**Background**

A university air-quality group maps fine dust (PM1.0, PM2.5 and PM10) by height, with small aircraft flying in fleets of four. It needs a quadcopter with a dust sensor on a mast, so that the sensor breathes air that the rotors have not stirred. The group builds and repairs the aircraft itself.

**Goals**

- Fly between 10 and 300 m, send readings live, and stamp each with time and place.
- Hover for 15 minutes on 14.8 V, drawing about 250 W.
- Keep the sampling inlet at least 340 mm above the propellers.
- Give thrust of at least twice the take-off weight.
- Let a crew change a leg or propeller in the field with hand tools.
- Let a person stop all rotors without the onboard computer, and unplug the battery by hand.

**Constraints**

- Twelve aircraft a year.
- Motor diagonal 450 mm, to suit the group's test stand.
- Transport crate: swept square 620 mm, height 720 mm.
- Take-off mass 2.1 kg at most.
- Landing load 100 N on any one leg; 90 mm free above the ground between the legs.
- On the ground, the frame's floor bears 30 N of test gear.
- Outdoors, dry weather only.
- Equipment in stock: dust sensor 48 x 37 x 12 mm; computer 85 x 56 mm with holes on 58 x 49 mm; autopilot 50 x 82 x 16 mm.
- Parts cost €1,000 an aircraft, including its share of one-off costs.
- The group has a workshop with lathe, mill, saws, laser cutter, filament and resin printers and an electronics bench. It orders from sheet-metal, moulding, casting, machining, powder-printing and circuit-board firms, and from model-aircraft dealers.

## Design

## What the brief fixes

A 450 mm diagonal puts neighbouring motors 450/√2 = 318 mm apart. The crate then limits the propeller to 620 − 318 = 302 mm.

My opening mass estimate is 1,670 g. The pieces as drawn, without the leads, add up to about 1.83 kg: motors and rotors 350 g, arms, legs and guard plates 340, plates and fasteners 150, controllers 104, battery 480, autopilot group 145, computer group 145, mast group 125. I size everything for 1.83 kg, or 18 N.

The load cases are 10.4 N of thrust at the end of each arm, 100 N under one foot, and 30 N on the floor when parked. A landing of 100 N slows the aircraft at 100/1.83 = 55 m/s², which also loads everything on the mast.

## Where the mast stands, and other layout choices

| Choice | Taken | Rejected, and why |
|---|---|---|
| Mast | 75 mm behind the centre | At the centre it would run through the autopilot and computer |
| Propeller | 9.5 inch, three blades | 12 inch sweeps 318 + 305 = 623 mm, over the crate's limit |
| Battery | One pack | A second brings 2.31 kg, over the mass limit |
| Legs | Separate from the arms | A broken leg would cost an arm, with its soldered controller |
| Power distribution | In the frame's lower plate | A separate board adds a piece and takes room between the plates |

Propeller tips clear each other by 77 mm and the mast by 55 mm. The battery sits 15 mm forward to balance the mast.

## Lift and hover

| Per rotor | Needed | Available |
|---|---|---|
| Thrust in hover | 18/4 = 4.5 N | 10.4 N at peak |
| Torque in hover | 0.075 N m at 5,900 rpm | 0.12 N m rated, 0.17 peak |
| Current at peak | 0.17/0.0106 = 16 A | 30 A controller |

A 2212 outrunner of 900 rpm/V drives each propeller directly. A reducer would add mass for torque that the motor already has. Two 684 bearings, 19 mm apart between centres, carry the shaft. The thrust figure is an estimate, still to be tested.

The rotors take 4 × 0.075 × 618 = 185 W at the shafts. With motor losses and electronics I allow 250 W, or 17 A. Fifteen minutes use 4.2 Ah of a 5.2 Ah pack. Climbing 300 m takes 18 × 300 = 5.4 kJ of lifting work, 2% of the pack before losses, so hover sets its size.

Propellers are clamped, not keyed. Clockwise rotors have left-hand threads, so a slipping propeller tightens its nut. The controllers' active braking stays off, so that this torque never reverses.

## Arms that are stiff enough in printed nylon

If a mould cost €5,000 and served two years, or 96 arms, it would add €52 to each arm. That is a fifth of the aircraft's cost for four. The arms are therefore printed from nylon powder.

Printed PA12 has about a fifth of the stiffness of moulded, glass-filled nylon, so the shape must make up for it. Two rails 3.2 mm thick taper from 12 to 8 mm deep. Truss ribs run down to an 8 x 4 mm keel, 30 mm below the arm's top at the root and 17 mm at the motor. I estimate 1 mm of rise at full thrust and a first mode near 43 Hz, just above the autopilot's 40 Hz gyro filter. Both are to be tested.

The arm's root stands between two plates 40 mm apart. Full thrust puts 10.4 × (225 − 51)/40 = 45 N into the upper one.

## Landing and standing

The load at the toe acts about 90 mm outside the lower plate's edge, and the two leg screws sit 9 mm inside it. Each screw pulls 100 × 90/9/2 = 500 N. An 8 mm insert spreads that over π × 3.5 × 8 = 88 mm² of nylon, at 5.7 MPa; a 4 mm insert would double it. The leg itself sees about 22 MPa near its root.

The legs bolt straight under the lower plate, so the 30 N of test gear does not bend the arms. The plate sees 30 × 86/4 = 645 N mm on a net section 82 x 1.6 mm: 18 MPa. The battery strap pulls with 80 N between pads 68 and 37 mm away, which adds 80 × 68 × 37/105 = 1,917 N mm, or 55 MPa. Together that is 73 MPa, low for glass laminate, which bears some 340.

## Keeping the mast quiet

The mast is carbon tube, 8 mm outside and 5 mm inside, 456 mm long. I estimate its second mode near 140 Hz, above the 98 Hz of the rotors in hover. Aluminium of the same size has little over half the stiffness (70 against about 125 GPa). That alone brings the mode to 140 × √(70/125) = 105 Hz, and its extra mass lowers it further, to about the hover frequency.

The foot bolts to the lower plate, and a stay ties its top to the upper plate. Four newtons at the sensor box give 4 × 477/40 = 48 N at the stay.

## Pieces and how they are made

| Pieces | Material | Process | What it asks of the shape |
|---|---|---|---|
| Lower plate | FR4, heavy copper | Circuit board | Flat, 1.6 mm |
| Upper plate, two mount plates | FR4 | Routed by the same firm | Flat, 1.6 mm |
| Mast board | FR4 | Circuit board | Flat |
| Arms, legs, guard plates, deck, battery stop, mast foot, stalk ends, board clip | PA12 | Powder printing | Tube sockets drilled to size |
| Sensor box | PETG | Filament printing in the workshop | Printed rim down |
| Receiver stalk | Aluminium 6061-T6 | Sawn tube | Square ends |
| Battery pads, autopilot foam, sensor tape | Foam | Laser | Flat |

Motors, propellers, adapters, the mast tube cut to length, electronics and fasteners are bought.

## Power, data and stopping

The battery feeds an XT90 plug, a power module, an 80 A fuse and the lower plate. Peak current is 57 A with throttle capped at 85%. The plug is the 90 A size because a 60 A one would have only 3 A to spare, and the fuse would let it overheat. Each controller lies on its arm. Its three phase leads drop through the truss and hang in loops with bullet connectors.

A regulator feeds the computer. The computer reads the dust sensor through a serial adapter, with the leads tied behind the mast, and sends data by a 4G modem. A satellite module on the mast stamps the samples. The main receiver, with its compass, stands on a stalk at the nose.

The receiver's arming switch and a radio channel both cut all throttles in the autopilot. The XT90 plug is the hand disconnect.

## Building and repairing

1. Build each arm with inserts, guard plate, motor, adapter and controller.
2. Fit fuse, power module, mast foot, battery stop and mast to the lower plate.
3. Screw on arms and legs; solder the controllers' leads.
4. Add the upper plate, damped autopilot, deck and computer.
5. Add the receiver, mast board and sensor box.
6. Strap in the battery, test without propellers, then fit them.

A leg comes off with two screws from below, a propeller with one nut.

## Check against the brief

The model that follows still lacks the hoops and the larger propeller asked for below; both hold up its release.

| Target | Verdict |
|---|---|
| 12 a year | Met: no piece made for this aircraft needs a mould |
| 450 mm diagonal | Met: 2 × 225 mm |
| Swept square 620, height 720 mm | Met as drawn: 559 and 646 mm; hoops of 302 mm would fill the 620, so their fit is to be checked |
| Mass 2.1 kg | Calculated: 1.83 kg, which leaves 0.27 kg for the leads and hoops; to be weighed |
| Thrust twice the weight | 41.6/18 = 2.3, but only 41.6/20.6 = 2.0 at 2.1 kg; to be tested |
| Hover 15 min, 250 W, 14.8 V | Missed so far: 250 W, with 19% of the pack left, is calculated for 1.83 kg, and the leads and hoops come on top. 2.1 kg would take 250 × (2.1/1.83)^1.5 = 307 W and empty the pack. These must be weighed, and a larger propeller of finer pitch worked out that keeps the thrust and fits inside its hoop; to be tested |
| Inlet 340 mm above propellers | Met: 379 mm to the vent's lower edge |
| 10 to 300 m, live stamped data | Provided for; link to be tested |
| 100 N on a leg | Calculated: 22 MPa in the leg, under half of printed nylon's 48; to be tested |
| 90 mm ground clearance | Met: 102 mm under the battery strap |
| 30 N on the floor | Met by calculation, 73 of some 340 MPa, on the ground only |
| Field change of leg or propeller | Met: two screws or one nut |
| Stop and hand disconnect | Met: the radio channel stops the rotors without the computer, and the XT90 plug pulls out by hand |
| Dry weather | Met; motors and sensor box are open, so no rain |
| Stock equipment | Met: the deck has the computer's 58 x 49 mm holes, the box is 70 x 56 mm inside for the sensor, and the autopilot clears the standoffs by 3 mm |
| €1,000 | Not costed, so open: prices of all pieces and the share of one-off costs must be added up before release; printed nylon, shared board supplier and workshop-printed box serve it |

Weak spots that I accept, except where I name a change:

- In flight the aircraft lifts only about 0.3 kg more at twice-weight thrust, leads and hoops included, not the 30 N of test gear.
- The mast's first mode, near 14 Hz, passes the 40 Hz gyro filter. The autopilot therefore gets a notch filter, set to the frequency measured on the finished aircraft; it slows the attitude control a little.
- Full speed, 9,000 rpm or 150 Hz, lies close to the mast's estimated second mode. I don't accept this: the larger propeller's speeds must be worked out against that mode and, if they still reach it, a wider mast tube must lift it clear.
- The arms' margin over the gyro filter is thin: (43/40)² = 1.16, so 16% more mass at the arm's end, some 14 g on the 88 g of motor and rotor, uses it up. The mode must be measured with the hoop on and, if it lies below 40 Hz, get a notch filter too.
- Changing an arm means removing the stack and unsoldering leads.
- Protection of the hands is missed: open blades can cut a hand that reaches for the arming switch. The guard plates have horns for a hoop, and each propeller must get one, at most 302 mm across to suit the crate. Its fixing, its mass and the stiffness that keeps it off the larger propeller are still to be worked out; as it leaves the blades open from above, turning rotors must be stopped by radio, not by that switch.

design.py (build123d, millimetres) builds the pieces and their assembly, and ends with product, the parts list, where each made piece names the folder of its shop programs. Its other words: bodies: what moves as one, the first standing still; joins: how the copies of a body hold; joints: a tree, each at 0 in the pose drawn; cables: drawn only; order: each copy with the way it comes from, and how far; show: about six seconds of the product at work; in_place: wound, tied or threaded where it sits; carries: the load of its use; yearly: how many are made in a year; spec: the ratings, loads, sizes and flows of such a product; drives: what moves each axis; balances: it walks, flies, swims or balances. Part 1 of 2:

FILE: design.py
"""Dust-mapping quadcopter: a 450 mm X frame with a sensor mast. The nose is at -y."""
import math

from build123d import *


# ---- frame
MOTOR_R = 225
ARM_ANGLES = (225, 315, 45, 135)  # near left, near right, far right, far left
BLADE_ANGLES = (23, 11, -28, 23)
SENSES = (1, -1, 1, -1)  # 1: anticlockwise from above
PCB = 1.6
LOWER_TOP = 148
LOWER_Z = LOWER_TOP - PCB
POST_H = 40
UPPER_Z = LOWER_TOP + POST_H
UPPER_TOP = UPPER_Z + PCB
CLEAR_M2, CLEAR_M25, CLEAR_M3, WASHER_T = 2.4, 2.9, 3.4, 0.5
INSERT_D, INSERT_L, POST_INSERT_L = 3.5, 4, 8  # M2.5 heat-set inserts; the long ones hold the legs
POST_HOLE, INNER_HOLE, OUTER_HOLE = (51, 10), (36, 8), (55, 12)  # along the arm from the centre, and to each side

# ---- arm: x from the frame's centre, z from the lower plate
ARM_H, ARM_ROOT, ARM_STEP, TONGUE_T = 44, 31, 61.5, 5
ARM_WAIST = ((66, 16), (105, 13.2), (150, 11.5), (185, 13), (210, 17.2))  # x, half width
PAD_R, PAD_T, PAD_VENT, PAD_VENT_Y, SHAFT_ROOM = 19, 4.5, 7, 13, 9
RAIL_T, RIB_T = 3.2, 2
RAIL_DEPTH = ((203, 8), (88, 12))  # x, depth
# Sintered nylon has a fifth of the stiffness of the moulded, glass-filled kind, so the ribs run down to a keel under the spine:
# the motor rises 1 mm at full thrust, and the arm's first mode lies above the autopilot's 40 Hz gyro filter
KEEL_DEPTH = ((206, 17), (57, 30))  # x, depth
KEEL_W, KEEL_T, KEEL_TOP_W = 8, 4, 19
TRUSS_FROM, TRUSS_PITCH, TRUSS_CELLS = 76, 25, 5
POST_FROM, POST_TO, POST_GAP, ARCH_H = 47, 60, 12, 13
ROOT_SLOT = (47, 18, 11)  # x, length, width
FIN_T = 4
FIN = ((203, 40), (205, -4), (208, -10), (220, -10), (243, 40))
FIN_WINDOWS = (((208.5, 40), (209, 22), (229, 22), (237, 40)), ((209.3, 17), (210.5, -4), (217, -4), (226.5, 17)))
ARM_TOP = LOWER_TOP + ARM_H
GUARD_R, GUARD_T, HORN_L, HORN_ANGLE = 22, 3, 37, 62
ARROW_X, ARROW = 18, ((-4, 0.6), (0.5, 0.6), (0.5, 1.8), (4, 0.2))  # shows the rotor's sense; the plate is turned over for a clockwise one

# ---- leg: x from the frame's centre, z from the floor
LEG_PAD_T, LEG_W_TOP, LEG_W_FOOT, LEG_WEB, LEG_FLANGE = 6, 11.5, 8.5, 3, 2.4
LEG_SPINE = ((62, 137, 17), (80, 131, 15), (97, 120, 13), (111, 106, 12), (123, 88, 11), (133, 65, 10), (139, 38, 9.5), (142, 6, 9))  # x, z, depth
LEG_PAD = ((38, 5), (47, 14), (59, 14), (63, 7))
TOE_X, TOE_H = 152, 6

# ---- plates
LOWER_EDGE = ((22, 90), (26, 86), (26, 59), (55, 30))  # one quarter
TAB_SLOT_X, TAB_SLOT_Y, TAB_SLOT_L, TAB_SLOT_W = 16, 70, 30, 4
VENT_SLOTS, VENT_SLOT_W = ((-8.5, 28), (0, 38), (8.5, 28)), 3  # x, length
STRAP_SLOT_X, STRAP_SLOT_L, STRAP_SLOT_W = 22, 26, 4  # over the battery's sides, so that the strap pulls straight up
UPPER_TIP, UPPER_TIP_W, UPPER_WAIST, UPPER_SLOT_R = 61, 15, 46, 37.5
LOWER_WINDOWS = ((45, 2, 90, 11, 28), (40, 1, 0, 11, 30), (47, 4, 45, 11, 10))  # distance, count, first angle, size along and across
UPPER_BORE, UPPER_SLOTS = 27, ((22.5, 26, 10), (UPPER_SLOT_R, 28, 4.5))  # distance, length, width
UPPER_SPARE_HOLES, SPARE_HOLE_D = ((31.3, 0), (24, 45)), 3.2  # distance, first angle
PLATE_HOLE = 2.7
ESC_PAD, BATTERY_PAD, REGULATOR_PAD = (35.5, 7), (-9.5, 29), (50, 3)  # solder pads

# ---- motor, bought complete and balanced: z from the underside of its base
MOTOR_Z = ARM_TOP + GUARD_T
MOTOR_D, BASE_H, MOTOR_PCD = 28, 7, 19
BEARING_BORE, BEARING_D, BEARING_W = 4, 9, 4  # 684ZZ
TUBE_D, TUBE_H, TUBE_BORE, COLLAR_D = 11, 23, 7.5, 13
BASE_WINDOW_R, BASE_WINDOW_W, BASE_WINDOW_ARC = 9.7, 4.4, 22
LEAD_NOTCH_W, LEAD_NOTCH_H, SLEEVE_L, SLEEVE_WALL = 7, 5, 4.5, 0.4
FLUTES, FLUTE_W, FLUTE_H = 20, 2, 5
STATOR_D, STATOR_H, STATOR_Z, TEETH, COIL_END = 22, 12, 10.5, 12, 2.4
POLES, MAGNET_T, MAGNET_H, MAGNET_ARC = 14, 1.5, 13, 20
CAN_BORE, CAN_Z, CAN_H = 26, 7.6, 19.9
CAP_Z, CAP_TOP, SPIGOT_H, CAP_RIM, CAP_FLAT, CAP_HUB, RING_SEAT = CAN_Z + CAN_H, 31.5, 2, 2, 16, 8, 5.5
CAP_VENTS, CAP_VENT_D, CAP_VENT_R = 5, 5, 9.6
MAGNET_Z = STATOR_Z - (MAGNET_H - STATOR_H) / 2
COMB_T, COMB_H, COMB_PLAY = 0.8, 3, 0.2  # the cap's skirt sets the magnets' height and its teeth their pitch; the play is in degrees
PRESS, GLUE, PLUG_GRIP = 0.02, 0.04, 0.04
SHAFT_D, SEAT_D = BEARING_BORE - 0.01, BEARING_D - 0.005  # the shaft slides through the inner rings; only the outer rings are pressed
CAP_BORE = SHAFT_D - PRESS
SHIM_T, SHIM_D, CLIP_T, CLIP_GROOVE = 0.5, 5.8, 0.6, 3.2
SHAFT_FROM, SHAFT_TO = -2.5, 35

# ---- propeller seat, sold with the motor: an adapter bolted on the bell, a cone washer and a bullet nut
ADAPTER_D, ADAPTER_H, ADAPTER_BORE, ADAPTER_BORE_H, SERRATIONS = 16, 5.5, BEARING_BORE + 0.02, 4, 18
ADAPTER_PCD, ADAPTER_GRIP = 10.6, 2.5  # three M2
STUD_D, STUD_PITCH, STUD_TOP, RELIEF_D, RELIEF_W = 5, 0.8, 22.5, 3.9, 1.6
HUB_D, HUB_H, HUB_BORE = 15, 8, 6  # the plain 6 mm bore of stock propellers
PILOT_D, PILOT_H = HUB_BORE - 0.05, 7
CONE_D, CONE_H, CONE_RIM, CONE_TOP_D, CONE_BORE = 15, 2.5, 1, 10.5, 5.3
NUT_D, NUT_H, NUT_BARREL, NUT_TIP, NUT_THREAD, NUT_DRILL, TOMMY_D, TOMMY_Z = 9.5, 16, 7, 4, 7.5, 9.3, 2, 12.6
PROP_Z = CAP_TOP + ADAPTER_H

# ---- propeller, 9.5 x 5 inch: radius, leading edge, trailing edge, thickness
PITCH, ROOT_TWIST, BLADE_EDGE = 127, 26, 0.4
BLADE = ((5, 4.4, -4.4, 4.2), (14, 6, -5.6, 3.4), (27, 8.2, -7.6, 2.7), (42, 9.6, -9.4, 2.3), (58, 10.2, -8.2, 1.9), (76, 10, -6, 1.5), (94, 8.8, -3.8, 1.2),
         (107, 7.2, -2.2, 0.9), (116, 5.4, -1.3, 0.7), (120.5, 2.4, -0.9, 0.6))

# ---- stack
DAMPER_R, DAMPER_D, DAMPER_NECK, DAMPER_GAP, DAMPER_LIP = 45, 9, 6, 8, 1.5
MOUNT_BASE_EDGE = ((14, 26), (16, 35.5), (29, 38.5), (38.5, 38.5), (38.5, 27), (24, 23.5))  # one quarter
MOUNT_TRAY_EDGE = ((20, 35), (26, 38.5), (38.5, 38.5), (38.5, 27), (25, 23.5))  # one quarter
DAMPED_Z = UPPER_TOP + PCB + DAMPER_GAP
FOAM_T, TAPE_T = 3, 1
PILOT_SIZE = (50, 82, 16)
PILOT_Z = DAMPED_Z + PCB + FOAM_T
PILOT_TOP = PILOT_Z + PILOT_SIZE[2]
GH_SOCKET, GPS_SOCKET = (10.8, 4.3, 4), (15.8, 4.3, 4)  # JST GH: six pins, and the ten of the Pixhawk GPS port
GPS_PORT = (0, -18)
SOCKETS = [*((x, y) for y in (-34, -26) for x in (-12, 0, 12)), *((x, GPS_PORT[1]) for x in (-14.5, 14.5))]
SERVO_X, SERVO_Z = (-12, 12, 6, -6), 7
STANDOFF_H, DECK_LEG, DECK_T, DECK_BOSS = 45, 14, 3, 3
DECK_Z = UPPER_TOP + STANDOFF_H + DECK_LEG
DECK_EDGE = ((34.5, -25), (34.5, 25), (28, 32), (28, 60))
PI_SIZE, PI_FRONT = (56, 85), -24
PI_Z = DECK_Z + DECK_T + DECK_BOSS
PI_TOP = PI_Z + PCB
PI_HOLES = [(x, PI_FRONT + y) for x in (-24.5, 24.5) for y in (3.5, 61.5)]  # Raspberry Pi pattern, 58 x 49
PI_PORTS_Y = PI_FRONT + PI_SIZE[1] + 2.5
USB_X, ETHERNET_X, USB_C_Y, HEADER_X, HEADER_Y = (-19, -1), 17.8, PI_FRONT + 11.2, -24.5, PI_FRONT + 32.5
# Raspberry Pi header, 2.54 pitch: each plug's first pin, last pin and key. The key's pin is pulled and its way is blanked
HEADER_PITCH, HEADER_PINS, LINK_PINS, TIMING_PINS = 2.54, 40, (1, 10, 7), (17, 24, 19)
MODEM_SIZE, MODEM_Y = (54, 26, 9), 47
STALK_Y, STALK_D, STALK_L, STALK_BOLT_X, STALK_FOOT_T, STALK_SOCKET = -50, 6, 109, 9, 4, 16
STALK_Z = UPPER_TOP + STALK_FOOT_T
PUCK_D, PUCK_H, HEAD_T, HEAD_SOCKET = 50, 14.4, 3, 14
PUCK_Z = STALK_Z + STALK_L + HEAD_T
ESC_SIZE, ESC_X = (36, 25, 12), 88
DIPOLE_X, DIPOLE_DROP = 170, 14
TIE_W, TIE_T, ESC_TIE_X, LEAD_TIE_X = 4.8, 1.1, 91, (145, 124)
BATTERY_SIZE, BATTERY_Y, PAD_THICK = (42, 140, 41), -15, 2
SLEEVE_MOUTH = (35, 30)  # where the pack's shrink sleeve ends
BATTERY_PAD_SIZE, BATTERY_PAD_Y = (40, 30), (-68, 37)
STRAP_W, STRAP_T, PAD_SQUEEZE = 20, 2, 0.6  # 40 N in the strap draw the battery into its foam pads with 80 N
BATTERY_REAR = BATTERY_Y + BATTERY_SIZE[1] / 2
STOP_SIZE, STOP_T = (48, 32, 16), 3  # the battery's end stop, which shrouds the nuts of the mast's foot
MODULE_SIZE, MODULE_EARS, MODULE_BOLT_Y = (24, 23, 12), (9, 37), 15
MODULE_X = MODULE_SIZE[0] / 2 - LOWER_EDGE[-1][0]  # its socket stands at the plate's edge
FUSE_SIZE, FUSE_AT = (12.5, 10, 6.7), (2, BATTERY_PAD[1])  # on pads of the lower plate
RECEIVER_X, RECEIVER_SIZE, REGULATOR_X, REGULATOR_SIZE, REGULATOR_R = -43.5, (7.5, 36, 7), 47, (14, 32, 9), 1.5
SMALL_TIE_W, SMALL_TIE_T, SMALL_TIE_HEAD = 2.5, 0.8, (3, 4.5, 4)

# ---- mast
MAST_Y, MAST_D, MAST_WALL, STALK_WALL, SOCKET_PLAY = 75, 8, 1.5, 1, 0.2
FOOT_T, FOOT_H, FOOT_D, FOOT_BOLT_Y, SLIT, EAR_W = 4, 44, 16, (-9, 6), 1.5, 10
MAST_Z = LOWER_TOP + FOOT_T
STAY_X, STAY_Y, STAY_EAR, STAY_T = 10, UPPER_SPARE_HOLES[0][0], 8, 6  # two screws tie the foot's top to the upper plate, sideways too
BOX_SIZE, BOX_WALL, BOX_Z = (74, 60, 32), 2, 614
SOCKET_D, SOCKET_H, SOCKET_DEPTH = 19, 38, 32
MAST_L = BOX_Z - SOCKET_H + SOCKET_DEPTH - MAST_Z
VENT_D, VENT_SPOKE, VENT_HUB = 22, 3.2, 8
SENSOR_SIZE, SENSOR_Y, SENSOR_LEAD_Y = (48, 37, 12), -6, 22  # PMS7003
BOARD_SIZE, BOARD_Z, BOARD_OFF, BOARD_HOLE = (35, 34), 442, 10, (14.5, -14)
GNSS_AT, CLIP_RING_H, CLIP_RING_D = (2.5, 0.5), 10, 13
RIBBON_TIE_Z, MAST_TIE_Z = 330, (500, 556)

UP = (Align.CENTER, Align.CENTER, Align.MIN)
DOWN = (Align.CENTER, Align.CENTER, Align.MAX)


def both(points):
    """Points to one side of the x axis, and their mirror images, as one closed run."""
    return [*points, *((x, -y) for x, y in reversed(points))]


def all_round(quarter):
    """A quarter of an outline, mirrored about both axes."""
    half = both(quarter)
    return reversed([*half, *((-x, -y) for x, y in half)])


def pair(hole):
    return [(hole[0], side * hole[1]) for side in (1, -1)]


def turned(point, angle):
    c, s = math.cos(math.radians(angle)), math.sin(math.radians(angle))
    return (point[0] * c - point[1] * s, point[0] * s + point[1] * c, *point[2:])


def on_arms(hole):
    """Where a pair of holes of each arm lies in the frame."""
    return [turned(p, angle) for angle in ARM_ANGLES for p in pair(hole)]


def section(points):
    """A half section (radius, z) to revolve."""
    with BuildSketch(Plane.XZ) as sketch:
        Polygon(*points, align=None)
    return sketch.sketch


STANDOFF_AT = [p for p in on_arms(INNER_HOLE) if abs(p[0]) > abs(p[1])]
MOUNT_SCREW_AT = [p for p in on_arms(INNER_HOLE) if abs(p[0]) < abs(p[1])]
DAMPER_AT = [turned((DAMPER_R, 0), angle) for angle in ARM_ANGLES]
MOTOR_HOLES = [turned((MOTOR_PCD / 2, 0), 45 + 90 * k) for k in range(4)]
ADAPTER_HOLES = [turned((ADAPTER_PCD / 2, 0), 120 * k) for k in range(3)]
STAY_AT = [(side * STAY_X, STAY_Y) for side in (1, -1)]
FOOT_BOLTS = [(x, MAST_Y + y) for x in (-TAB_SLOT_X, TAB_SLOT_X) for y in FOOT_BOLT_Y]
MODULE_BOLTS = pair((MODULE_X, MODULE_BOLT_Y))


# ---------------------------------------------------------------- frame
def arm_plan():
    with BuildSketch() as plan:
        with BuildLine():
            root = Polyline((ARM_ROOT, 0), (ARM_ROOT, 9), (ARM_ROOT + 3, 12.5), (POST_FROM, 16), ARM_WAIST[0])
            flank = Spline(*ARM_WAIST, (MOTOR_R, PAD_R), tangents=((1, 0), (1, 0)))
            nose = RadiusArc(flank @ 1, (MOTOR_R + PAD_R, 0), PAD_R)
            Line(nose @ 1, root @ 0)
        make_face()
        mirror(about=Plane.XZ)
    return plan.sketch


def arm_side():
    with BuildSketch(Plane.XZ) as side:
        with BuildLine():
            top = Polyline((POST_TO, 0), (POST_FROM, 0), (POST_FROM, POST_H - TONGUE_T - 4), (POST_FROM - 4, POST_H - TONGUE_T), (ARM_ROOT, POST_H - TONGUE_T),
                           (ARM_ROOT, POST_H), (ARM_STEP, POST_H), (ARM_STEP + 4, ARM_H), (MOTOR_R + PAD_R, ARM_H), (MOTOR_R + PAD_R, ARM_H - PAD_T),
                           (212, ARM_H - PAD_T), *((x, ARM_H - depth) for x, depth in RAIL_DEPTH))
            Spline(top @ 1, (66, 24), (POST_TO, 0), tangents=((-1, -0.05), (-0.1, -1)))
        make_face()
    return side.sketch


def arm_bay():
    """The room between the arm's two side rails."""
    with BuildSketch() as bay:
        with BuildLine():
            flank = Spline(*((x, y - RAIL_T) for x, y in ARM_WAIST), (MOTOR_R, PAD_R - RAIL_T), tangents=((1, 0), (1, 0)))
            Polyline(flank @ 1, (MOTOR_R, 0), (ARM_WAIST[0][0], 0), flank @ 0)
        make_face()
        mirror(about=Plane.XZ)
        with Locations((TRUSS_FROM + TRUSS_CELLS * TRUSS_PITCH, 0)):
            Rectangle(2 * MOTOR_R, 2 * PAD_R, align=(Align.MAX, Align.CENTER), mode=Mode.INTERSECT)
    return bay.sketch


def rail_inside(x):
    (x0, y0), (x1, y1) = next(span for span in zip(ARM_WAIST, ARM_WAIST[1:]) if x <= span[1][0])
    return y0 + (y1 - y0) * (x - x0) / (x1 - x0) - RAIL_T


def depth_at(x, line=RAIL_DEPTH):
    (x0, d0), (x1, d1) = line
    return d0 + (d1 - d0) * (x - x0) / (x1 - x0)


def keel_section(x, depth):
    """The vee under the rails."""
    with BuildSketch(Plane.YZ.offset(x)) as vee:
        side = ((KEEL_W / 2, ARM_H - depth), (KEEL_TOP_W / 2, ARM_H - depth_at(x) + 0.5))
        Polygon(*side, *((-y, z) for y, z in reversed(side)), align=None)
    return vee.sketch


def truss_windows():
    with BuildSketch() as windows:
        add(arm_bay())
        with Locations((TRUSS_FROM, 0)):
            Rectangle(MOTOR_R, 2 * PAD_R, align=(Align.MIN, Align.CENTER), mode=Mode.INTERSECT)
        Rectangle(2 * MOTOR_R, RIB_T, mode=Mode.SUBTRACT)
        for cell in range(TRUSS_CELLS):
            middle = TRUSS_FROM + (cell + 0.5) * TRUSS_PITCH
            for end in (middle - TRUSS_PITCH / 2, middle + TRUSS_PITCH / 2):
                for node in pair((end, rail_inside(end))):
                    SlotCenterPoint(((middle + node[0]) / 2, node[1] / 2), node, RIB_T, mode=Mode.SUBTRACT)
    return windows.sketch


def make_arm():
    with BuildPart() as arm:
        extrude(arm_plan(), ARM_H)
        extrude(arm_side(), PAD_R + 1, both=True, mode=Mode.INTERSECT)
        loft([keel_section(*row) for row in KEEL_DEPTH])
        extrude(truss_windows(), ARM_H, mode=Mode.SUBTRACT)
        with BuildSketch(Plane.XZ):  # the keel
            Polygon(*((x, ARM_H - depth + KEEL_T) for x, depth in KEEL_DEPTH), *((x, ARM_H - depth) for x, depth in reversed(KEEL_DEPTH)), align=None)
        extrude(amount=KEEL_W / 2, both=True)
        with BuildSketch(Plane.YZ):  # the arch between the posts
            RectangleRounded(POST_GAP, 2 * ARCH_H, 4)
        extrude(amount=TRUSS_FROM, mode=Mode.SUBTRACT)
        with BuildSketch(Plane.XZ) as fin:
            Polygon(*FIN, align=None)
            for window in FIN_WINDOWS:
                Polygon(*window, align=None, mode=Mode.SUBTRACT)
            fillet(fin.vertices().filter_by_position(Axis.Y, -POST_H, POST_H - 1), 2)
        extrude(amount=FIN_T / 2, both=True)
        with BuildSketch(Plane.XY.offset(ARM_H)):
            with Locations((ROOT_SLOT[0], 0)):
                SlotOverall(*ROOT_SLOT[1:])
        extrude(amount=-ARM_H, mode=Mode.SUBTRACT)
        with Locations((MOTOR_R, 0, ARM_H)):
            Hole(SHAFT_ROOM / 2, PAD_T)
            with Locations(*MOTOR_HOLES):
                Hole(CLEAR_M3 / 2, PAD_T)
            with Locations(*pair((0, PAD_VENT_Y))):
                Hole(PAD_VENT / 2, PAD_T)
        with Locations(*[(*p, POST_H) for p in pair(INNER_HOLE) + pair(OUTER_HOLE)]):
            Cylinder(INSERT_D / 2, INSERT_L + 2, align=DOWN, mode=Mode.SUBTRACT)
        with Locations(*pair(POST_HOLE)):
            Cylinder(INSERT_D / 2, POST_INSERT_L + 2, align=UP, mode=Mode.SUBTRACT)
    return arm.part


def make_guard_plate():
    with BuildPart() as guard:
        with BuildSketch() as plan:
            Circle(GUARD_R)
            for side in (1, -1):
                Polygon(*(turned(p, side * HORN_ANGLE) for p in both(((15, -9), (HORN_L, -2.4)))), align=None)
            fillet(plan.vertices().filter_by(lambda v: abs(math.hypot(v.X, v.Y) - GUARD_R) < 0.01 and abs(v.Y) > 1), 8)
            fillet(plan.vertices().filter_by(lambda v: math.hypot(v.X, v.Y) > HORN_L - 1), 1)
            Circle(SHAFT_ROOM / 2, mode=Mode.SUBTRACT)
            with Locations(*MOTOR_HOLES):
                Circle(CLEAR_M3 / 2, mode=Mode.SUBTRACT)
            with Locations(*pair((0, BASE_WINDOW_R + 1))):
                Circle(2.5, mode=Mode.SUBTRACT)
            with Locations((ARROW_X, 0)):
                Polygon(*reversed(both(ARROW)), align=None, rotation=90, mode=Mode.SUBTRACT)
        extrude(amount=GUARD_T)
    return guard.part


def leg_edge(side, inset=0):
    """Points along the leg's outer (1) or inner (-1) face."""
    points = []
    for k, (x, z, depth) in enumerate(LEG_SPINE):
        before, after = LEG_SPINE[max(k - 1, 0)], LEG_SPINE[min(k + 1, len(LEG_SPINE) - 1)]
        across = Vector(before[1] - after[1], after[0] - before[0]).normalized() * (side * (depth / 2 - inset))
        points.append((x + across.X, z + across.Y))
    return points


def make_leg():
    outer, inner = leg_edge(1), leg_edge(-1)
    with BuildPart() as leg:
        with BuildSketch(Plane.XZ) as side:
            with BuildLine():
                Spline(*outer)
                Polyline(outer[-1], (TOE_X, TOE_H - 2), (TOE_X, 0), (inner[-1][0], 0), inner[-1])
                Spline(*reversed(inner), (LEG_PAD[0][0] + 2, LOWER_Z - LEG_PAD_T))
                Polyline((LEG_PAD[0][0] + 2, LOWER_Z - LEG_PAD_T), (LEG_PAD[0][0] + 2, LOWER_Z), (LEG_PAD[-1][0], LOWER_Z), outer[0])
            make_face()
            fillet(side.vertices().filter_by_position(Axis.X, TOE_X - 1, TOE_X + 1), 1.5)
        extrude(amount=LEG_W_TOP, both=True)
        with BuildSketch(Plane.YZ):
            Polygon((-LEG_W_FOOT / 2, 0), (LEG_W_FOOT / 2, 0), (LEG_W_TOP / 2, LOWER_Z), (-LEG_W_TOP / 2, LOWER_Z), align=None)
        extrude(amount=TOE_X + 1, mode=Mode.INTERSECT)
        with BuildSketch(Plane.XZ.offset(LEG_WEB / 2)):  # pockets between the ribs, on both sides
            with BuildLine():
                top, bottom = Spline(*leg_edge(1, LEG_FLANGE)), Spline(*leg_edge(-1, LEG_FLANGE))
                Line(top @ 0, bottom @ 0)
                Line(top @ 1, bottom @ 1)
            make_face()
            for a, b in list(zip(outer, inner))[2:-1]:
                SlotCenterPoint(((a[0] + b[0]) / 2, (a[1] + b[1]) / 2), a, LEG_FLANGE, mode=Mode.SUBTRACT)
        pockets = extrude(amount=LEG_W_TOP, mode=Mode.SUBTRACT)
        mirror(pockets, about=Plane.XZ, mode=Mode.SUBTRACT)
        with BuildSketch(Plane.XY.offset(LOWER_Z)):
            Polygon(*reversed(both(LEG_PAD)), align=None)
            with Locations(*pair(POST_HOLE)):
                Circle(CLEAR_M25 / 2, mode=Mode.SUBTRACT)
        extrude(amount=-LEG_PAD_T)
    return leg.part


def make_lower_plate():
    with BuildPart() as plate:
        with BuildSketch() as plan:
            Polygon(*all_round(LOWER_EDGE), align=None)
            fillet(plan.vertices(), 3)
            with GridLocations(2 * TAB_SLOT_X, 2 * TAB_SLOT_Y, 2, 2):
                SlotOverall(TAB_SLOT_L, TAB_SLOT_W, rotation=90, mode=Mode.SUBTRACT)
            with GridLocations(2 * STRAP_SLOT_X, 0, 2, 1):
                SlotOverall(STRAP_SLOT_L, STRAP_SLOT_W, rotation=90, mode=Mode.SUBTRACT)
            for x, length in VENT_SLOTS:
                with Locations((x, 0)):
                    SlotOverall(length, VENT_SLOT_W, rotation=90, mode=Mode.SUBTRACT)
            for distance, count, angle, *size in LOWER_WINDOWS:
                with PolarLocations(distance, count, angle):
                    RectangleRounded(*size, 2, mode=Mode.SUBTRACT)
            with Locations(*on_arms(POST_HOLE)):
                Circle(PLATE_HOLE / 2, mode=Mode.SUBTRACT)
            with Locations(*MODULE_BOLTS):
                Circle(SPARE_HOLE_D / 2, mode=Mode.SUBTRACT)
        extrude(amount=PCB)
    return plate.part


def make_upper_plate():
    with BuildPart() as plate:
        with BuildSketch() as plan:
            with BuildLine():
                for angle in ARM_ANGLES:
                    tip = Line(turned((UPPER_TIP, -UPPER_TIP_W), angle), turned((UPPER_TIP, UPPER_TIP_W), angle))
                    ThreePointArc(tip @ 1, turned((UPPER_WAIST, 0), angle + 45), turned((UPPER_TIP, -UPPER_TIP_W), angle + 90))
            make_face()
            fillet(plan.vertices(), 3)
            Circle(UPPER_BORE / 2, mode=Mode.SUBTRACT)
            for distance, *size in UPPER_SLOTS:
                with PolarLocations(distance, 4):
                    SlotOverall(*size, rotation=90, mode=Mode.SUBTRACT)
            with PolarLocations(ROOT_SLOT[0], 4, 45):
                SlotOverall(*ROOT_SLOT[1:], mode=Mode.SUBTRACT)
            for distance, angle in UPPER_SPARE_HOLES:
                with PolarLocations(distance, 4, angle):
                    Circle(SPARE_HOLE_D / 2, mode=Mode.SUBTRACT)
            with Locations(*on_arms(INNER_HOLE), *on_arms(OUTER_HOLE), *STAY_AT):
                Circle(PLATE_HOLE / 2, mode=Mode.SUBTRACT)
        extrude(amount=PCB)
    return plate.part


def make_battery_stop():
    """Its origin is on the plate's underside, in the face that the battery meets."""
    wide, long, high = STOP_SIZE
    with BuildPart() as stop:
        with BuildSketch(Plane.YZ):
            Polygon((0, 0), (0, 1 - high), (1, -high), (long / 2, -high), (long, -STOP_T), (long, 0), align=None)
        extrude(amount=wide / 2, both=True)
        with BuildSketch(Plane.XY.offset(-STOP_T)), Locations((0, STOP_T)):
            RectangleRounded(wide - 4, 2 * long, 2, align=(Align.CENTER, Align.MIN))
        extrude(amount=-high, mode=Mode.SUBTRACT)
        with Locations(*[(x, y - BATTERY_REAR) for x, y in FOOT_BOLTS]):
            Hole(CLEAR_M3 / 2)
    return stop.part


# ---------------------------------------------------------------- motor and propeller
def flute_angles():
    """The cooling flutes round the base, less those where the leads leave."""
    return [a for a in (360 / FLUTES * (k + 0.5) for k in range(FLUTES)) if abs(a - 180) > 20]


def make_motor_base():
    seat, bore = SEAT_D / 2, TUBE_BORE / 2
    with BuildPart() as base:
        revolve(section([(seat + 0.3, 0), (MOTOR_D / 2 - 0.5, 0), (MOTOR_D / 2, 0.5), (MOTOR_D / 2, BASE_H), (COLLAR_D / 2, BASE_H), (COLLAR_D / 2, STATOR_Z),
                         (TUBE_D / 2 - GLUE / 2, STATOR_Z), (TUBE_D / 2 - GLUE / 2, TUBE_H - 0.3), (TUBE_D / 2 - 0.3, TUBE_H), (seat + 0.3, TUBE_H), (seat, TUBE_H - 0.3),
                         (seat, TUBE_H - BEARING_W), (bore, TUBE_H - BEARING_W), (bore, BEARING_W), (seat, BEARING_W), (seat, 0.3)]), Axis.Z)
        with BuildSketch():
            for k in range(4):
                SlotArc(Edge.make_circle(BASE_WINDOW_R, start_angle=90 * k - BASE_WINDOW_ARC / 2, end_angle=90 * k + BASE_WINDOW_ARC / 2), BASE_WINDOW_W)
            with Locations(*MOTOR_HOLES):
                Circle(3 / 2)  # M3, the 19 mm motor pattern
        extrude(amount=BASE_H, mode=Mode.SUBTRACT)
        with BuildSketch():
            with Locations((1.5 - BASE_WINDOW_R, 0)):
                RectangleRounded(MOTOR_D / 2, LEAD_NOTCH_W, 1.5, align=(Align.MAX, Align.CENTER))
        extrude(amount=LEAD_NOTCH_H, mode=Mode.SUBTRACT)
        with Locations(*[turned((MOTOR_D / 2, 0), angle) for angle in flute_angles()]):
            Cylinder(FLUTE_W / 2, FLUTE_H, align=UP, mode=Mode.SUBTRACT)
    return base.part


def make_lead_sleeve():
    with BuildPart() as sleeve:
        with BuildSketch(Plane.YZ.offset(-BASE_WINDOW_R - BASE_WINDOW_W / 2)), Locations((0, LEAD_NOTCH_H / 2)):
            RectangleRounded(LEAD_NOTCH_W, LEAD_NOTCH_H, 1.2)
            RectangleRounded(LEAD_NOTCH_W - 2 * SLEEVE_WALL, LEAD_NOTCH_H - 2 * SLEEVE_WALL, 1.2 - SLEEVE_WALL, mode=Mode.SUBTRACT)
        extrude(amount=-SLEEVE_L)
    return sleeve.part


def make_stator():
    with BuildPart() as stator:
        with BuildSketch():
            Circle(STATOR_D / 2)
            Circle(STATOR_D / 2 - 0.8, mode=Mode.SUBTRACT)
            with PolarLocations(STATOR_D / 2, TEETH, 180 / TEETH):
                Rectangle(3, 1.4, mode=Mode.SUBTRACT)
            Circle(COLLAR_D / 2 + 0.3)
            with PolarLocations(8.5, TEETH):
                Rectangle(4.2, 1.6)
            Circle(TUBE_D / 2, mode=Mode.SUBTRACT)
        extrude(amount=STATOR_H)
        chamfer(stator.edges().filter_by(GeomType.CIRCLE).filter_by(lambda edge: edge.radius < TUBE_D / 2 + 0.1), 0.3)
    return stator.part


def make_winding():
    with BuildPart() as winding:
        with BuildSketch(Plane.YZ.offset(7.1)) as coil:
            with Locations((0, STATOR_H / 2)):
                RectangleRounded(3.5, STATOR_H + 2 * COIL_END, 1.5)
                Rectangle(1.6, STATOR_H, mode=Mode.SUBTRACT)
        one = extrude(amount=2.9, mode=Mode.PRIVATE)
        with PolarLocations(0, TEETH):
            add(one)
        revolve(section([(7.4, -1.8), (8.4, -1.8), (8.4, -0.8), (7.4, -0.8)]), Axis.Z)
    return winding.part


def make_bearing_ring(bore, outside):
    with BuildPart() as ring:
        Cylinder(outside / 2, BEARING_W, align=UP)
        Hole(bore / 2)
        chamfer(ring.edges().filter_by(GeomType.CIRCLE).filter_by(lambda edge: round(2 * edge.radius, 1) in (BEARING_BORE, BEARING_D)), 0.2)
    return ring.part


def make_rotor_can():
    with BuildPart() as can:
        Cylinder(MOTOR_D / 2, CAN_H, align=UP)
        Hole(CAN_BORE / 2)
        chamfer(can.edges().group_by(Axis.Z)[-1].sort_by(SortBy.RADIUS)[0], 0.3)
    return can.part


def make_magnet():
    outside = (CAN_BORE - GLUE) / 2
    with BuildPart() as magnet:
        revolve(section([(outside - MAGNET_T, 0), (outside, 0), (outside, MAGNET_H), (outside - MAGNET_T, MAGNET_H)]), Axis.Z, MAGNET_ARC)
    return magnet.part


def make_bell_cap():
    bore, spigot, foot, top = CAP_BORE / 2, (CAN_BORE - GLUE) / 2, TUBE_H - CAP_Z, CAP_TOP - CAP_Z
    with BuildPart() as cap:
        revolve(section([(bore, foot), (RING_SEAT / 2, foot), (RING_SEAT / 2, foot + 0.6), (CAP_HUB / 2, foot + 0.6), (CAP_HUB / 2, -SPIGOT_H), (spigot - 0.3, -SPIGOT_H),
                         (spigot, 0.3 - SPIGOT_H), (spigot, 0), (MOTOR_D / 2, 0), (MOTOR_D / 2, CAP_RIM), (CAP_FLAT / 2, top), (bore + 0.3, top), (bore, top - 0.3)]), Axis.Z)
        with PolarLocations(CAP_VENT_R, CAP_VENTS):
            Hole(CAP_VENT_D / 2)
        with Locations(*ADAPTER_HOLES):
            Hole(2 / 2)  # M2
        seat, inside = MAGNET_Z + MAGNET_H - CAP_Z, spigot - COMB_T
        revolve(section([(inside, seat), (spigot, seat), (spigot, 0), (inside, 0)]), Axis.Z)
        tooth = revolve(section([(inside, seat - COMB_H), (spigot, seat - COMB_H), (spigot, seat), (inside, seat)]), Axis.Z,
                        360 / POLES - MAGNET_ARC - 2 * COMB_PLAY, mode=Mode.PRIVATE)
        with PolarLocations(0, POLES, MAGNET_ARC + COMB_PLAY):
            add(tooth)
    return cap.part


def make_shaft():
    r, groove = SHAFT_D / 2, -SHIM_T - CLIP_T - 0.05
    with BuildPart() as shaft:
        revolve(section([(0, SHAFT_FROM), (r - 0.3, SHAFT_FROM), (r, SHAFT_FROM + 0.3), (r, groove), (CLIP_GROOVE / 2, groove), (CLIP_GROOVE / 2, -SHIM_T), (r, -SHIM_T),
                         (r, SHAFT_TO - 0.3), (r - 0.3, SHAFT_TO), (0, SHAFT_TO)]), Axis.Z)
    return shaft.part


def make_thrust_washer():
    with BuildPart() as washer:
        Cylinder(SHIM_D / 2, SHIM_T, align=UP)
        Hole(BEARING_BORE / 2 + 0.05)
    return washer.part


def make_e_clip():
    with BuildPart() as clip:
        with BuildSketch():
            Circle(3.5)
            Circle(CLIP_GROOVE / 2, mode=Mode.SUBTRACT)
            Polygon(*reversed(both(((0, 1.35), (1.2, 1.35), (4, 2.4)))), align=None, mode=Mode.SUBTRACT)
        extrude(amount=CLIP_T)
    return clip.part


def make_prop_adapter():
    bore, top = ADAPTER_BORE / 2, ADAPTER_H + PILOT_H
    with BuildPart() as adapter:
        revolve(section([(bore + 0.3, 0), (ADAPTER_D / 2, 0), (ADAPTER_D / 2, ADAPTER_H), (PILOT_D / 2, ADAPTER_H), (PILOT_D / 2, top - 0.4), (PILOT_D / 2 - 0.4, top),
                         (RELIEF_D / 2, top), (RELIEF_D / 2, top + RELIEF_W), (STUD_D / 2, top + RELIEF_W), (STUD_D / 2, STUD_TOP - 0.5), (STUD_D / 2 - 0.5, STUD_TOP),
                         (0, STUD_TOP), (0, ADAPTER_BORE_H + 0.7), (bore, ADAPTER_BORE_H), (bore, 0.3)]), Axis.Z)
        with Locations((0, 0, ADAPTER_H)), PolarLocations(ADAPTER_D / 2, SERRATIONS, 180 / SERRATIONS):  # the seat's knurl
            Box(ADAPTER_D - HUB_BORE - 2, 0.5, 0.3, align=DOWN, mode=Mode.SUBTRACT)
        with Locations(*[(*p, ADAPTER_H) for p in ADAPTER_HOLES]):
            CounterBoreHole(CLEAR_M2 / 2, 4.2 / 2, ADAPTER_H - ADAPTER_GRIP)
    return adapter.part


def blade_section(radius, lead, trail, thick, sense):
    twist = min(ROOT_TWIST, math.degrees(math.atan(PITCH / (2 * math.pi * radius))))
    chord, full = (lead - trail) / math.cos(math.radians(twist)), thick - BLADE_EDGE

    def at(back, up):
        y, z = turned((chord * (0.5 - back), up - full / 4), twist)
        return (radius, sense * (y + (lead + trail) / 2), z + HUB_H / 2)

    edge = BLADE_EDGE / 2
    upper = [at(back, edge + full * rise) for back, rise in ((1, 0), (0.7, 0.6), (0.35, 0.95), (0.1, 0.55))]
    lower = [at(back, -edge - full * drop) for back, drop in ((0.1, 0.12), (0.35, 0.05), (0.7, -0.04), (1, 0))]
    foil = Edge.make_spline([*upper, at(0, full / 10), *lower], parameters=[0, 3, 6.5, 9, 10.4, 11.8, 14.3, 17.8, 20.8])
    return Face(Wire([foil, Edge.make_line(lower[-1], upper[0])]))


def make_propeller(sense):
    with BuildPart() as propeller:
        blade = loft([blade_section(*row, sense) for row in BLADE], mode=Mode.PRIVATE)
        Cylinder(HUB_D / 2, HUB_H, align=UP)
        with PolarLocations(0, 3):
            add(blade)
        Hole(HUB_BORE / 2)
        for angle in (60, 180, 300):  # moulded arrowheads between the blades show the sense
            with BuildSketch(Rot(0, 0, angle) * Pos(HUB_D / 2 - 0.5, 0, HUB_H / 2) * Plane.YZ.location):
                RegularPolygon(1.8, 3, rotation=90 - 90 * sense)
            extrude(amount=1, mode=Mode.SUBTRACT)
    return propeller.part


def make_cone_washer():
    with BuildPart() as washer:
        revolve(section([(CONE_BORE / 2, 0), (CONE_D / 2, 0), (CONE_D / 2, CONE_RIM), (CONE_TOP_D / 2, CONE_H), (CONE_BORE / 2, CONE_H)]), Axis.Z)
    return washer.part


NOSE_R = ((NUT_H - NUT_BARREL) ** 2 + ((NUT_D - NUT_TIP) / 2) ** 2) / (NUT_D - NUT_TIP)  # tangent to the barrel


def make_prop_nut():
    with BuildPart() as nut:
        with BuildSketch(Plane.XZ):
            with BuildLine():
                Polyline((NUT_TIP / 2, NUT_H), (0, NUT_H), (0, NUT_DRILL + 0.75), (2.1, NUT_DRILL), (2.1, NUT_THREAD), (STUD_D / 2, NUT_THREAD), (STUD_D / 2, 0),
                         (NUT_D / 2, 0), (NUT_D / 2, NUT_BARREL))
                RadiusArc((NUT_D / 2, NUT_BARREL), (NUT_TIP / 2, NUT_H), -NOSE_R)
            make_face()
        revolve(axis=Axis.Z)
        with Locations(Plane.YZ * Pos(0, TOMMY_Z)):
            Cylinder(TOMMY_D / 2, NUT_D, mode=Mode.SUBTRACT)
    return nut.part


# ---------------------------------------------------------------- stack
def make_mount_base():
    with BuildPart() as plate:
        with BuildSketch() as plan:
            Polygon(*all_round(MOUNT_BASE_EDGE), align=None)
            fillet(plan.vertices(), 3)
            RectangleRounded(32, 36, 4, mode=Mode.SUBTRACT)
            with Locations(*DAMPER_AT):
                Circle(DAMPER_NECK / 2, mode=Mode.SUBTRACT)
            with Locations(*MOUNT_SCREW_AT):
                Circle(PLATE_HOLE / 2, mode=Mode.SUBTRACT)
        extrude(amount=PCB)
    return plate.part


def make_mount_tray():
    with BuildPart() as plate:
        with BuildSketch() as plan:
            Polygon(*all_round(MOUNT_TRAY_EDGE), align=None)
            fillet(plan.vertices(), 4)
            with GridLocations(36, 0, 2, 1):
                SlotOverall(22, 3, rotation=90, mode=Mode.SUBTRACT)
            with GridLocations(18, 46, 2, 2):
                RegularPolygon(7, 3, rotation=90, mode=Mode.SUBTRACT)
            fillet(plan.vertices().filter_by(lambda v: abs(v.X) < 16 and 15 < abs(v.Y) < 31), 1)
            with Locations(*DAMPER_AT):
                Circle(DAMPER_NECK / 2, mode=Mode.SUBTRACT)
        extrude(amount=PCB)
    return plate.part


def make_damper():
    lip, neck, top = DAMPER_D / 2, DAMPER_NECK / 2, 2 * PCB + DAMPER_GAP
    with BuildPart() as damper:
        with BuildSketch(Plane.XZ):
            with BuildLine():
                Polyline((lip - 0.5, PCB), (neck, PCB), (neck, 0), (lip, 0), (lip, -DAMPER_LIP), (1.5, -DAMPER_LIP), (1.5, top + DAMPER_LIP), (lip, top + DAMPER_LIP),
                         (lip, top), (neck, top), (neck, top - PCB), (lip - 0.5, top - PCB))
                ThreePointArc((lip - 0.5, top - PCB), (lip + 1, top / 2), (lip - 0.5, PCB))
            make_face()
        revolve(axis=Axis.Z)
    return damper.part


def make_pad(width, length, thick):
    with BuildPart() as pad:
        with BuildSketch():
            RectangleRounded(width, length, 3)
        extrude(amount=thick)
    return pad.part


def make_pilot_foam():
    return make_pad(PILOT_SIZE[0] - 2, 68, FOAM_T)


def make_sensor_tape():
    return make_pad(SENSOR_SIZE[0] - 4, SENSOR_SIZE[1] - 4, TAPE_T)


def make_battery_pad():
    return make_pad(*BATTERY_PAD_SIZE, PAD_THICK)


def make_deck():
    with BuildPart() as deck:
        with BuildSketch() as plan:
            Polygon(*DECK_EDGE, *((-x, y) for x, y in reversed(DECK_EDGE)), align=None)
            fillet(plan.vertices(), 2)
            with Locations((0, 6)):
                RectangleRounded(36, 42, 5, mode=Mode.SUBTRACT)  # air for the computer's underside
        extrude(amount=DECK_T)
        with BuildSketch():
            with Locations(*STANDOFF_AT):
                RectangleRounded(6.6, 9, 1.5)
        extrude(amount=-DECK_LEG)
        with Locations(*[(x, y, DECK_T) for x, y in PI_HOLES]):
            Cylinder(3.4, DECK_BOSS, align=UP)
        with Locations(*PI_HOLES):
            Hole(INSERT_D / 2)
        with Locations(*STANDOFF_AT):
            Hole(CLEAR_M25 / 2)
    return deck.part


def make_stalk_foot():
    reach = -STALK_Y - UPPER_SLOT_R
    with BuildPart() as foot:
        with BuildSketch():
            for side in (1, -1):
                SlotCenterPoint((side * STALK_BOLT_X / 2, reach / 2), (side * STALK_BOLT_X, reach), 8)
            Circle(7.5)
            with Locations((STALK_BOLT_X, reach), (-STALK_BOLT_X, reach)):
                Circle(CLEAR_M3 / 2, mode=Mode.SUBTRACT)
        extrude(amount=STALK_FOOT_T)
        bore, top = (STALK_D + SOCKET_PLAY) / 2, STALK_FOOT_T + STALK_SOCKET
        revolve(section([(bore, STALK_FOOT_T), (6, STALK_FOOT_T), (6, top - 7), (4.8, top), (bore + 0.4, top), (bore, top - 0.5)]), Axis.Z)
    return foot.part


def make_tube(diameter, wall, length):
    with BuildPart() as tube:
        Cylinder(diameter / 2, length, align=UP)
        Hole(diameter / 2 - wall)
    return tube.part


def make_stalk():
    return make_tube(STALK_D, STALK_WALL, STALK_L)


def make_stalk_head():
    bore = (STALK_D + SOCKET_PLAY) / 2
    with BuildPart() as head:
        revolve(section([(0, 0), (bore, 0), (bore, 0.5 - HEAD_SOCKET), (bore + 0.4, -HEAD_SOCKET), (5, -HEAD_SOCKET), (5.5, -3), (9, 0), (16, 1), (16, HEAD_T), (0, HEAD_T)]), Axis.Z)
    return head.part


# ---------------------------------------------------------------- mast
def make_mast():  # carbon: its second mode lies near 140 Hz, well above the rotors' 98 to 106 Hz in a hover
    return make_tube(MAST_D, MAST_WALL, MAST_L)


PINCH_Y, PINCH_Z = 8, FOOT_H - 7


def make_mast_foot():
    bore = (MAST_D + SOCKET_PLAY) / 2
    with BuildPart() as foot:
        with BuildSketch():
            RectangleRounded(2 * TAB_SLOT_X + 10, 27, 4)
        extrude(amount=FOOT_T)
        Cylinder(FOOT_D / 2, FOOT_H, align=UP)
        with BuildSketch(Plane.XZ.offset(-sum(FOOT_BOLT_Y) / 2)):
            Polygon((-20, FOOT_T), (20, FOOT_T), (6, 24), (-6, 24), align=None)
        extrude(amount=1.5, both=True)
        with BuildSketch(Plane.YZ):
            Polygon((-13, FOOT_T), (13, FOOT_T), (6, 20), (-6, 20), align=None)
        extrude(amount=1.5, both=True)
        with BuildSketch(Plane.XY.offset(POST_H)):
            Polygon((STAY_X + STAY_EAR / 2, STAY_Y - MAST_Y), (FOOT_D / 2 - 1, 0), (1 - FOOT_D / 2, 0), (-STAY_X - STAY_EAR / 2, STAY_Y - MAST_Y), align=None)
            with Locations((0, STAY_Y - MAST_Y)):
                SlotCenterToCenter(2 * STAY_X, STAY_EAR)
            with Locations(*[(x, y - MAST_Y) for x, y in STAY_AT]):
                Circle(INSERT_D / 2, mode=Mode.SUBTRACT)
        extrude(amount=-STAY_T)
        with Locations((0, PINCH_Y - 1.5, PINCH_Z)):
            Box(EAR_W, 12, 11)
        with Locations((0, 0, FOOT_T)):
            Cylinder(bore, FOOT_H, align=UP, mode=Mode.SUBTRACT)
        with Locations((0, 0, FOOT_H - 0.6)):
            Cone(bore, bore + 0.6, 0.6, align=UP, mode=Mode.SUBTRACT)
        with Locations((0, 0, FOOT_H)):
            Box(SLIT, FOOT_D, 23, align=(Align.CENTER, Align.MIN, Align.MAX), mode=Mode.SUBTRACT)
        with Locations(Plane.YZ * Pos(PINCH_Y, PINCH_Z)):
            Cylinder(CLEAR_M3 / 2, FOOT_D, mode=Mode.SUBTRACT)
        with Locations(*[plane.offset(EAR_W / 2) * Pos(side * PINCH_Y, PINCH_Z) for plane, side in ((Plane.YZ, 1), (Plane(x_dir=(0, -1, 0), z_dir=(-1, 0, 0), origin=(0, 0, 0)), -1))]):
            Cylinder(3.5, FOOT_D / 2, align=UP, mode=Mode.SUBTRACT)
        with Locations(*[(x, y) for x in (-TAB_SLOT_X, TAB_SLOT_X) for y in FOOT_BOLT_Y]):
            Hole(CLEAR_M3 / 2)
    return foot.part


CLIP_PINCH_X, CLIP_EAR_W = 9, 7


def make_board_clip():
    """Its origin is on the mast's axis, level with the middle of the board."""
    bore, low = (MAST_D + SOCKET_PLAY) / 2, BOARD_HOLE[1] - 3
    with BuildPart() as clip:
        with BuildSketch(Plane.XZ.offset(BOARD_OFF - 5.5)):
            with Locations((0, BOARD_HOLE[1])):
                SlotCenterToCenter(2 * BOARD_HOLE[0], 6)
            with Locations((0, low)):
                Rectangle(8, BOARD_SIZE[1] - 1, align=(Align.CENTER, Align.MIN))
        extrude(amount=3.5)
        with Locations(*[Plane.XZ.offset(BOARD_OFF - 2) * Pos(*p) for p in (BOARD_HOLE, (-BOARD_HOLE[0], BOARD_HOLE[1]), (0, 13))]):
            Cylinder(2.8, 2, align=UP)
        Cylinder(CLIP_RING_D / 2, CLIP_RING_H)
        Box(CLIP_PINCH_X + 4, CLIP_EAR_W, CLIP_RING_H, align=(Align.MIN, Align.CENTER, Align.CENTER))
        Hole(bore)
        Box(CLIP_PINCH_X + 5, SLIT, CLIP_RING_H, align=(Align.MIN, Align.CENTER, Align.CENTER), mode=Mode.SUBTRACT)
        with Locations(Plane.XZ * Pos(CLIP_PINCH_X, 0)):
            Cylinder(CLEAR_M3 / 2, CLIP_EAR_W, mode=Mode.SUBTRACT)
        with Locations(*[Plane.XZ * Pos(side * BOARD_HOLE[0], BOARD_HOLE[1]) for side in (1, -1)]):
            Cylinder(1.8 / 2, BOARD_OFF, align=UP, mode=Mode.SUBTRACT)  # pilots for 2.2 tapping screws
    return clip.part


def make_mast_board():
    with BuildPart() as board:
        with BuildSketch():
            RectangleRounded(*BOARD_SIZE, 2)
            with Locations(BOARD_HOLE, (-BOARD_HOLE[0], BOARD_HOLE[1])):
                Circle(CLEAR_M2 / 2, mode=Mode.SUBTRACT)
        extrude(amount=PCB)
    return board.part


def make_sensor_box():
    wide, deep, high = BOX_SIZE
    bore = (MAST_D + SOCKET_PLAY) / 2
    with BuildPart() as box:
        Box(wide, deep, high, align=UP)
        offset(amount=-BOX_WALL, openings=box.faces().sort_by(Axis.Z)[-1])
        with BuildSketch(Plane.XZ):  # a spoked vent in the front and in the back
            with Locations((0, high / 2)):
                Circle(VENT_D / 2)
                Circle(VENT_HUB / 2, mode=Mode.SUBTRACT)
                for angle in (30, 90, 150):
                    Rectangle(VENT_D + 2, VENT_SPOKE, rotation=angle, mode=Mode.SUBTRACT)
        extrude(amount=deep, both=True, mode=Mode.SUBTRACT)
        revolve(section([(0, 0), (0, SOCKET_DEPTH - SOCKET_H), (bore, SOCKET_DEPTH - SOCKET_H), (bore, 0.6 - SOCKET_H), (bore + 0.6, -SOCKET_H),
                         (SOCKET_D / 2, -SOCKET_H), (SOCKET_D / 2, 0)]), Axis.Z)
        with Locations(*[(side * (SENSOR_SIZE[0] / 2 + 1.3), SENSOR_Y, BOX_WALL) for side in (1, -1)]):
            Box(2, 24, 5, align=UP)  # ribs that locate the sensor
        wall, face, top = BOX_WALL - deep / 2, SENSOR_Y - SENSOR_SIZE[1] / 2 - 0.4, BOX_WALL + TAPE_T + SENSOR_SIZE[2]
        with BuildSketch(Plane.YZ):  # a baffle keeps the sensor's exhaust from its inlets
            Polygon((wall, BOX_WALL), (face, BOX_WALL), (face, top), (wall, top + 4), align=None)
        extrude(amount=-VENT_SPOKE / 2)
        with BuildSketch():
            with Locations((0, SENSOR_LEAD_Y)):
                Circle(5)  # the sensor's plug passes here
        extrude(amount=BOX_WALL, mode=Mode.SUBTRACT)
    return box.part


# ---------------------------------------------------------------- bought units
def make_cap_screw(d, length):
    head, key = {2: (3.8, 1.5), 2.5: (4.5, 2), 3: (5.5, 2.5)}[d]
    with BuildPart() as screw:
        revolve(section([(0, -length), (0.38 * d, -length), (d / 2, 0.12 * d - length), (d / 2, 0), (head / 2, 0), (head / 2, 0.9 * d), (head / 2 - 0.1 * d, d), (0, d)]), Axis.Z)
        with BuildSketch(Plane.XY.offset(d)):
            RegularPolygon(key / 2, 6, major_radius=False)
        extrude(amount=-0.55 * d, mode=Mode.SUBTRACT)
    return screw.part

def make_tapping_screw():
    with BuildPart() as screw:
        revolve(section([(0, -6.5), (0.2, -6.5), (1.1, -4.7), (1.1, 0), (2.1, 0), (2.1, 1.1), (1.4, 1.8), (0, 1.8)]), Axis.Z)
        with Locations((0, 0, 1.8)):
            for angle in (0, 90):
                Box(2.2, 0.5, 1, rotation=(0, 0, angle), align=DOWN, mode=Mode.SUBTRACT)
    return screw.part


def make_nut(d, flats, high, collar):
    with BuildPart() as nut:
        with BuildSketch():
            RegularPolygon(flats / 2, 6, major_radius=False)
        extrude(amount=high)
        Cylinder(flats / 2 - 0.2, high + collar, align=UP)
        Hole(d / 2)
    return nut.part


def make_washer(bore, outside):
    return make_tube(outside, (outside - bore) / 2, WASHER_T)


def make_insert(length):
    with BuildPart() as insert:
        Cylinder(INSERT_D / 2, length, align=DOWN)
        Hole(2.5 / 2)
    return insert.part


def make_standoff():
    with BuildPart() as standoff:
        with BuildSketch():
            RegularPolygon(2.5, 6, major_radius=False)
        extrude(amount=STANDOFF_H)
        Cylinder(2.5 / 2, 6, align=DOWN)
        with Locations((0, 0, STANDOFF_H)):
            Hole(2.5 / 2, 10)
    return standoff.part


def make_block(size, radius):
    """A sleeved or cased unit."""
    with BuildPart() as block:
        Box(*size, align=UP)
        fillet(block.edges(), radius)
    return block.part


def make_controller():
    with BuildPart() as controller:
        add(make_block(ESC_SIZE, 3))
        with Locations(Plane.XZ * Pos(10 - ESC_SIZE[0] / 2, ESC_SIZE[2] + 2)):  # the sleeve dips between capacitor and heat sink
            Cylinder(3, ESC_SIZE[1], mode=Mode.SUBTRACT)
    return controller.part


def make_battery():
    with BuildPart() as battery:
        add(make_block(BATTERY_SIZE, 3))
        with BuildSketch(Plane.XZ.offset(BATTERY_SIZE[1] / 2)), Locations((0, BATTERY_SIZE[2] / 2)):
            RectangleRounded(*SLEEVE_MOUTH, 14)
        extrude(amount=-0.5, mode=Mode.SUBTRACT)
    return battery.part


def tie_band(outline, radius, thick):
    with BuildSketch() as inside:
        Polygon(*outline, align=None)
        fillet(inside.vertices(), radius)
    with BuildSketch() as band:
        add(inside.sketch)
        offset(amount=thick)
        add(inside.sketch, mode=Mode.SUBTRACT)
    return band.sketch


def make_tie(outline, radius, head, tail=0):
    """A cable tie pulled tight round an outline (y, z), with its head at a point and its cut tail above that."""
    with BuildPart() as tie:
        extrude(Plane.YZ * tie_band(outline, radius, TIE_T), TIE_W / 2, both=True)
        with Locations((0, *head)):
            Box(TIE_W + 2, 4, 5)
            if tail:
                Box(TIE_W, TIE_T, tail, rotation=(-35, 0, 0), align=UP)
    return tie.part


def arm_girth(x, play):
    """The arm's half width under a tie at x, and the tie's way round its underside."""
    edge = x - TIE_W / 2
    half = rail_inside(edge) + RAIL_T + play
    side = [(KEEL_W / 2 + 0.15, -depth_at(edge, KEEL_DEPTH) - 0.05), (half, -depth_at(edge) - 0.15)]
    return half, [*((-y, z) for y, z in reversed(side)), *side]


def make_esc_tie():
    (arm, under), esc, high = arm_girth(ESC_TIE_X, 0.4), ESC_SIZE[1] / 2, ESC_SIZE[2]
    return make_tie([*under, (arm, 0.5), (esc, high - 1.5), (esc - 1.5, high), (1.5 - esc, high), (-esc, high - 1.5), (-arm, 0.5)], 0.3, (-arm - 2.2, -7))


def make_lead_tie(x, tail=0):
    arm, under = arm_girth(x, 0.15)
    return make_tie([*under, (arm, 0.3), (8.5, 4.3), (-8.5, 4.3), (-arm, 0.3)], 0.3, (arm + 2.2, 1), tail)


def make_mast_tie(sides):
    """Round the mast and the leads behind it (1) or before it (-1)."""
    with BuildPart() as tie:
        with BuildSketch():
            with BuildLine():
                CenterArc((0, 0), MAST_D / 2, 0, 360)
                for side in sides:
                    CenterArc((0, side * (MAST_D / 2 + 1.2)), 2.6, 0, 360)
            inside = make_hull(mode=Mode.PRIVATE)
            add(inside)
            offset(amount=SMALL_TIE_T)
            add(inside, mode=Mode.SUBTRACT)
        extrude(amount=SMALL_TIE_W)
    return tie.part


def make_regulator_tie():
    """Round the regulator, which overhangs the upper plate, and through the slot behind the plate's rim. Its origin is on the plate's top."""
    wide, _, high = REGULATOR_SIZE
    slot, side = UPPER_SLOT_R + UPPER_SLOTS[1][2] / 2, REGULATOR_X + wide / 2
    with BuildPart() as tie:
        with BuildSketch(Plane.XZ) as band:
            with BuildLine():
                FilletPolyline((slot, -PCB), (slot, high), (side, high), (side, 0), (UPPER_WAIST, -PCB), radius=REGULATOR_R)
                Line((UPPER_WAIST, -PCB), (slot, -PCB))
            make_face()
            inside = band.sketch_local
            offset(amount=SMALL_TIE_T)
            add(inside, mode=Mode.SUBTRACT)
        extrude(amount=SMALL_TIE_W / 2, both=True)
        with Locations((side, 0, high / 2)):
            Box(*SMALL_TIE_HEAD, align=(Align.MIN, Align.CENTER, Align.CENTER))
    return tie.part


def make_strap():
    half, low = BATTERY_SIZE[0] / 2, PAD_SQUEEZE - PAD_THICK - BATTERY_SIZE[2]
    with BuildPart() as strap:
        extrude(Plane.XZ * tie_band([(-half, low), (half, low), (half, PCB), (-half, PCB)], 1, STRAP_T), STRAP_W / 2, both=True)
    return strap.part


def make_power_module():
    with BuildPart() as module:
        Box(*MODULE_SIZE, align=UP)
        fillet(module.edges().filter_by(Axis.X), 1.5)
        with BuildSketch():
            RectangleRounded(*MODULE_EARS, 3)
            with Locations(*pair((0, MODULE_BOLT_Y))):
                Circle(SPARE_HOLE_D / 2, mode=Mode.SUBTRACT)
        extrude(amount=PCB)
        with Locations((-MODULE_SIZE[0] / 2, 0, MODULE_SIZE[2] / 2)):
            Box(2 * XT90[0], *XT90[1:], mode=Mode.SUBTRACT)  # XT90 socket
    return module.part


def make_plug(nose, body, radius):
    """A plug that goes in along -x: its nose lies before the origin and its body behind."""
    with BuildPart() as plug:
        Box(*body, align=(Align.MIN, Align.CENTER, Align.CENTER))
        fillet(plug.edges().filter_by(Axis.X), radius)
        Box(nose[0], nose[1] + PLUG_GRIP, nose[2], align=(Align.MAX, Align.CENTER, Align.CENTER))
    return plug.part


XT90, USB_A, USB_C, JST_GH, GPS_GH, SERVO, TEN_PIN = (9, 19, 8), (9, 12, 4.5), (6.5, 8.3, 2.5), (3, 8.8, 2.6), (3, 13.8, 2.6), (6, 2.5, 7.6), (3, 6.8, 3)  # the plugs' noses


def make_autopilot():
    with BuildPart() as case:
        with BuildSketch():
            RectangleRounded(*PILOT_SIZE[:2], 6)
        extrude(amount=PILOT_SIZE[2])
        chamfer(case.edges().group_by(Axis.Z)[-1], 1.5)
        with Locations(*[(x, y, PILOT_SIZE[2]) for x, y in SOCKETS]):
            Box(*GH_SOCKET, align=DOWN, mode=Mode.SUBTRACT)
        with Locations((*GPS_PORT, PILOT_SIZE[2])):
            Box(*GPS_SOCKET, align=DOWN, mode=Mode.SUBTRACT)
        with Locations(*[(x, PILOT_SIZE[1] / 2, SERVO_Z) for x in SERVO_X]):
            Box(SERVO[1], 2 * SERVO[0], SERVO[2], mode=Mode.SUBTRACT)
    return case.part


def make_gh_socket(size, nose):
    with BuildPart() as socket:
        Box(*size, align=DOWN)
        Box(nose[1], nose[2], nose[0], align=DOWN, mode=Mode.SUBTRACT)
    return socket.part


def make_computer():
    with BuildPart() as board:
        with BuildSketch():
            with Locations((0, PI_FRONT + PI_SIZE[1] / 2)):
                RectangleRounded(*PI_SIZE, 3)
            with Locations(*PI_HOLES):
                Circle(PLATE_HOLE / 2, mode=Mode.SUBTRACT)
        extrude(amount=PCB)
    return board.part


def make_port(size, mouths, mouth):
    """A shielded socket that opens toward +y, at the origin."""
    with BuildPart() as port:
        Box(*size, align=(Align.CENTER, Align.MAX, Align.MIN))
        with Locations(*[(0, 0, z) for z in mouths]):
            Box(mouth[1], 2 * mouth[0], mouth[2], mode=Mode.SUBTRACT)
    return port.part
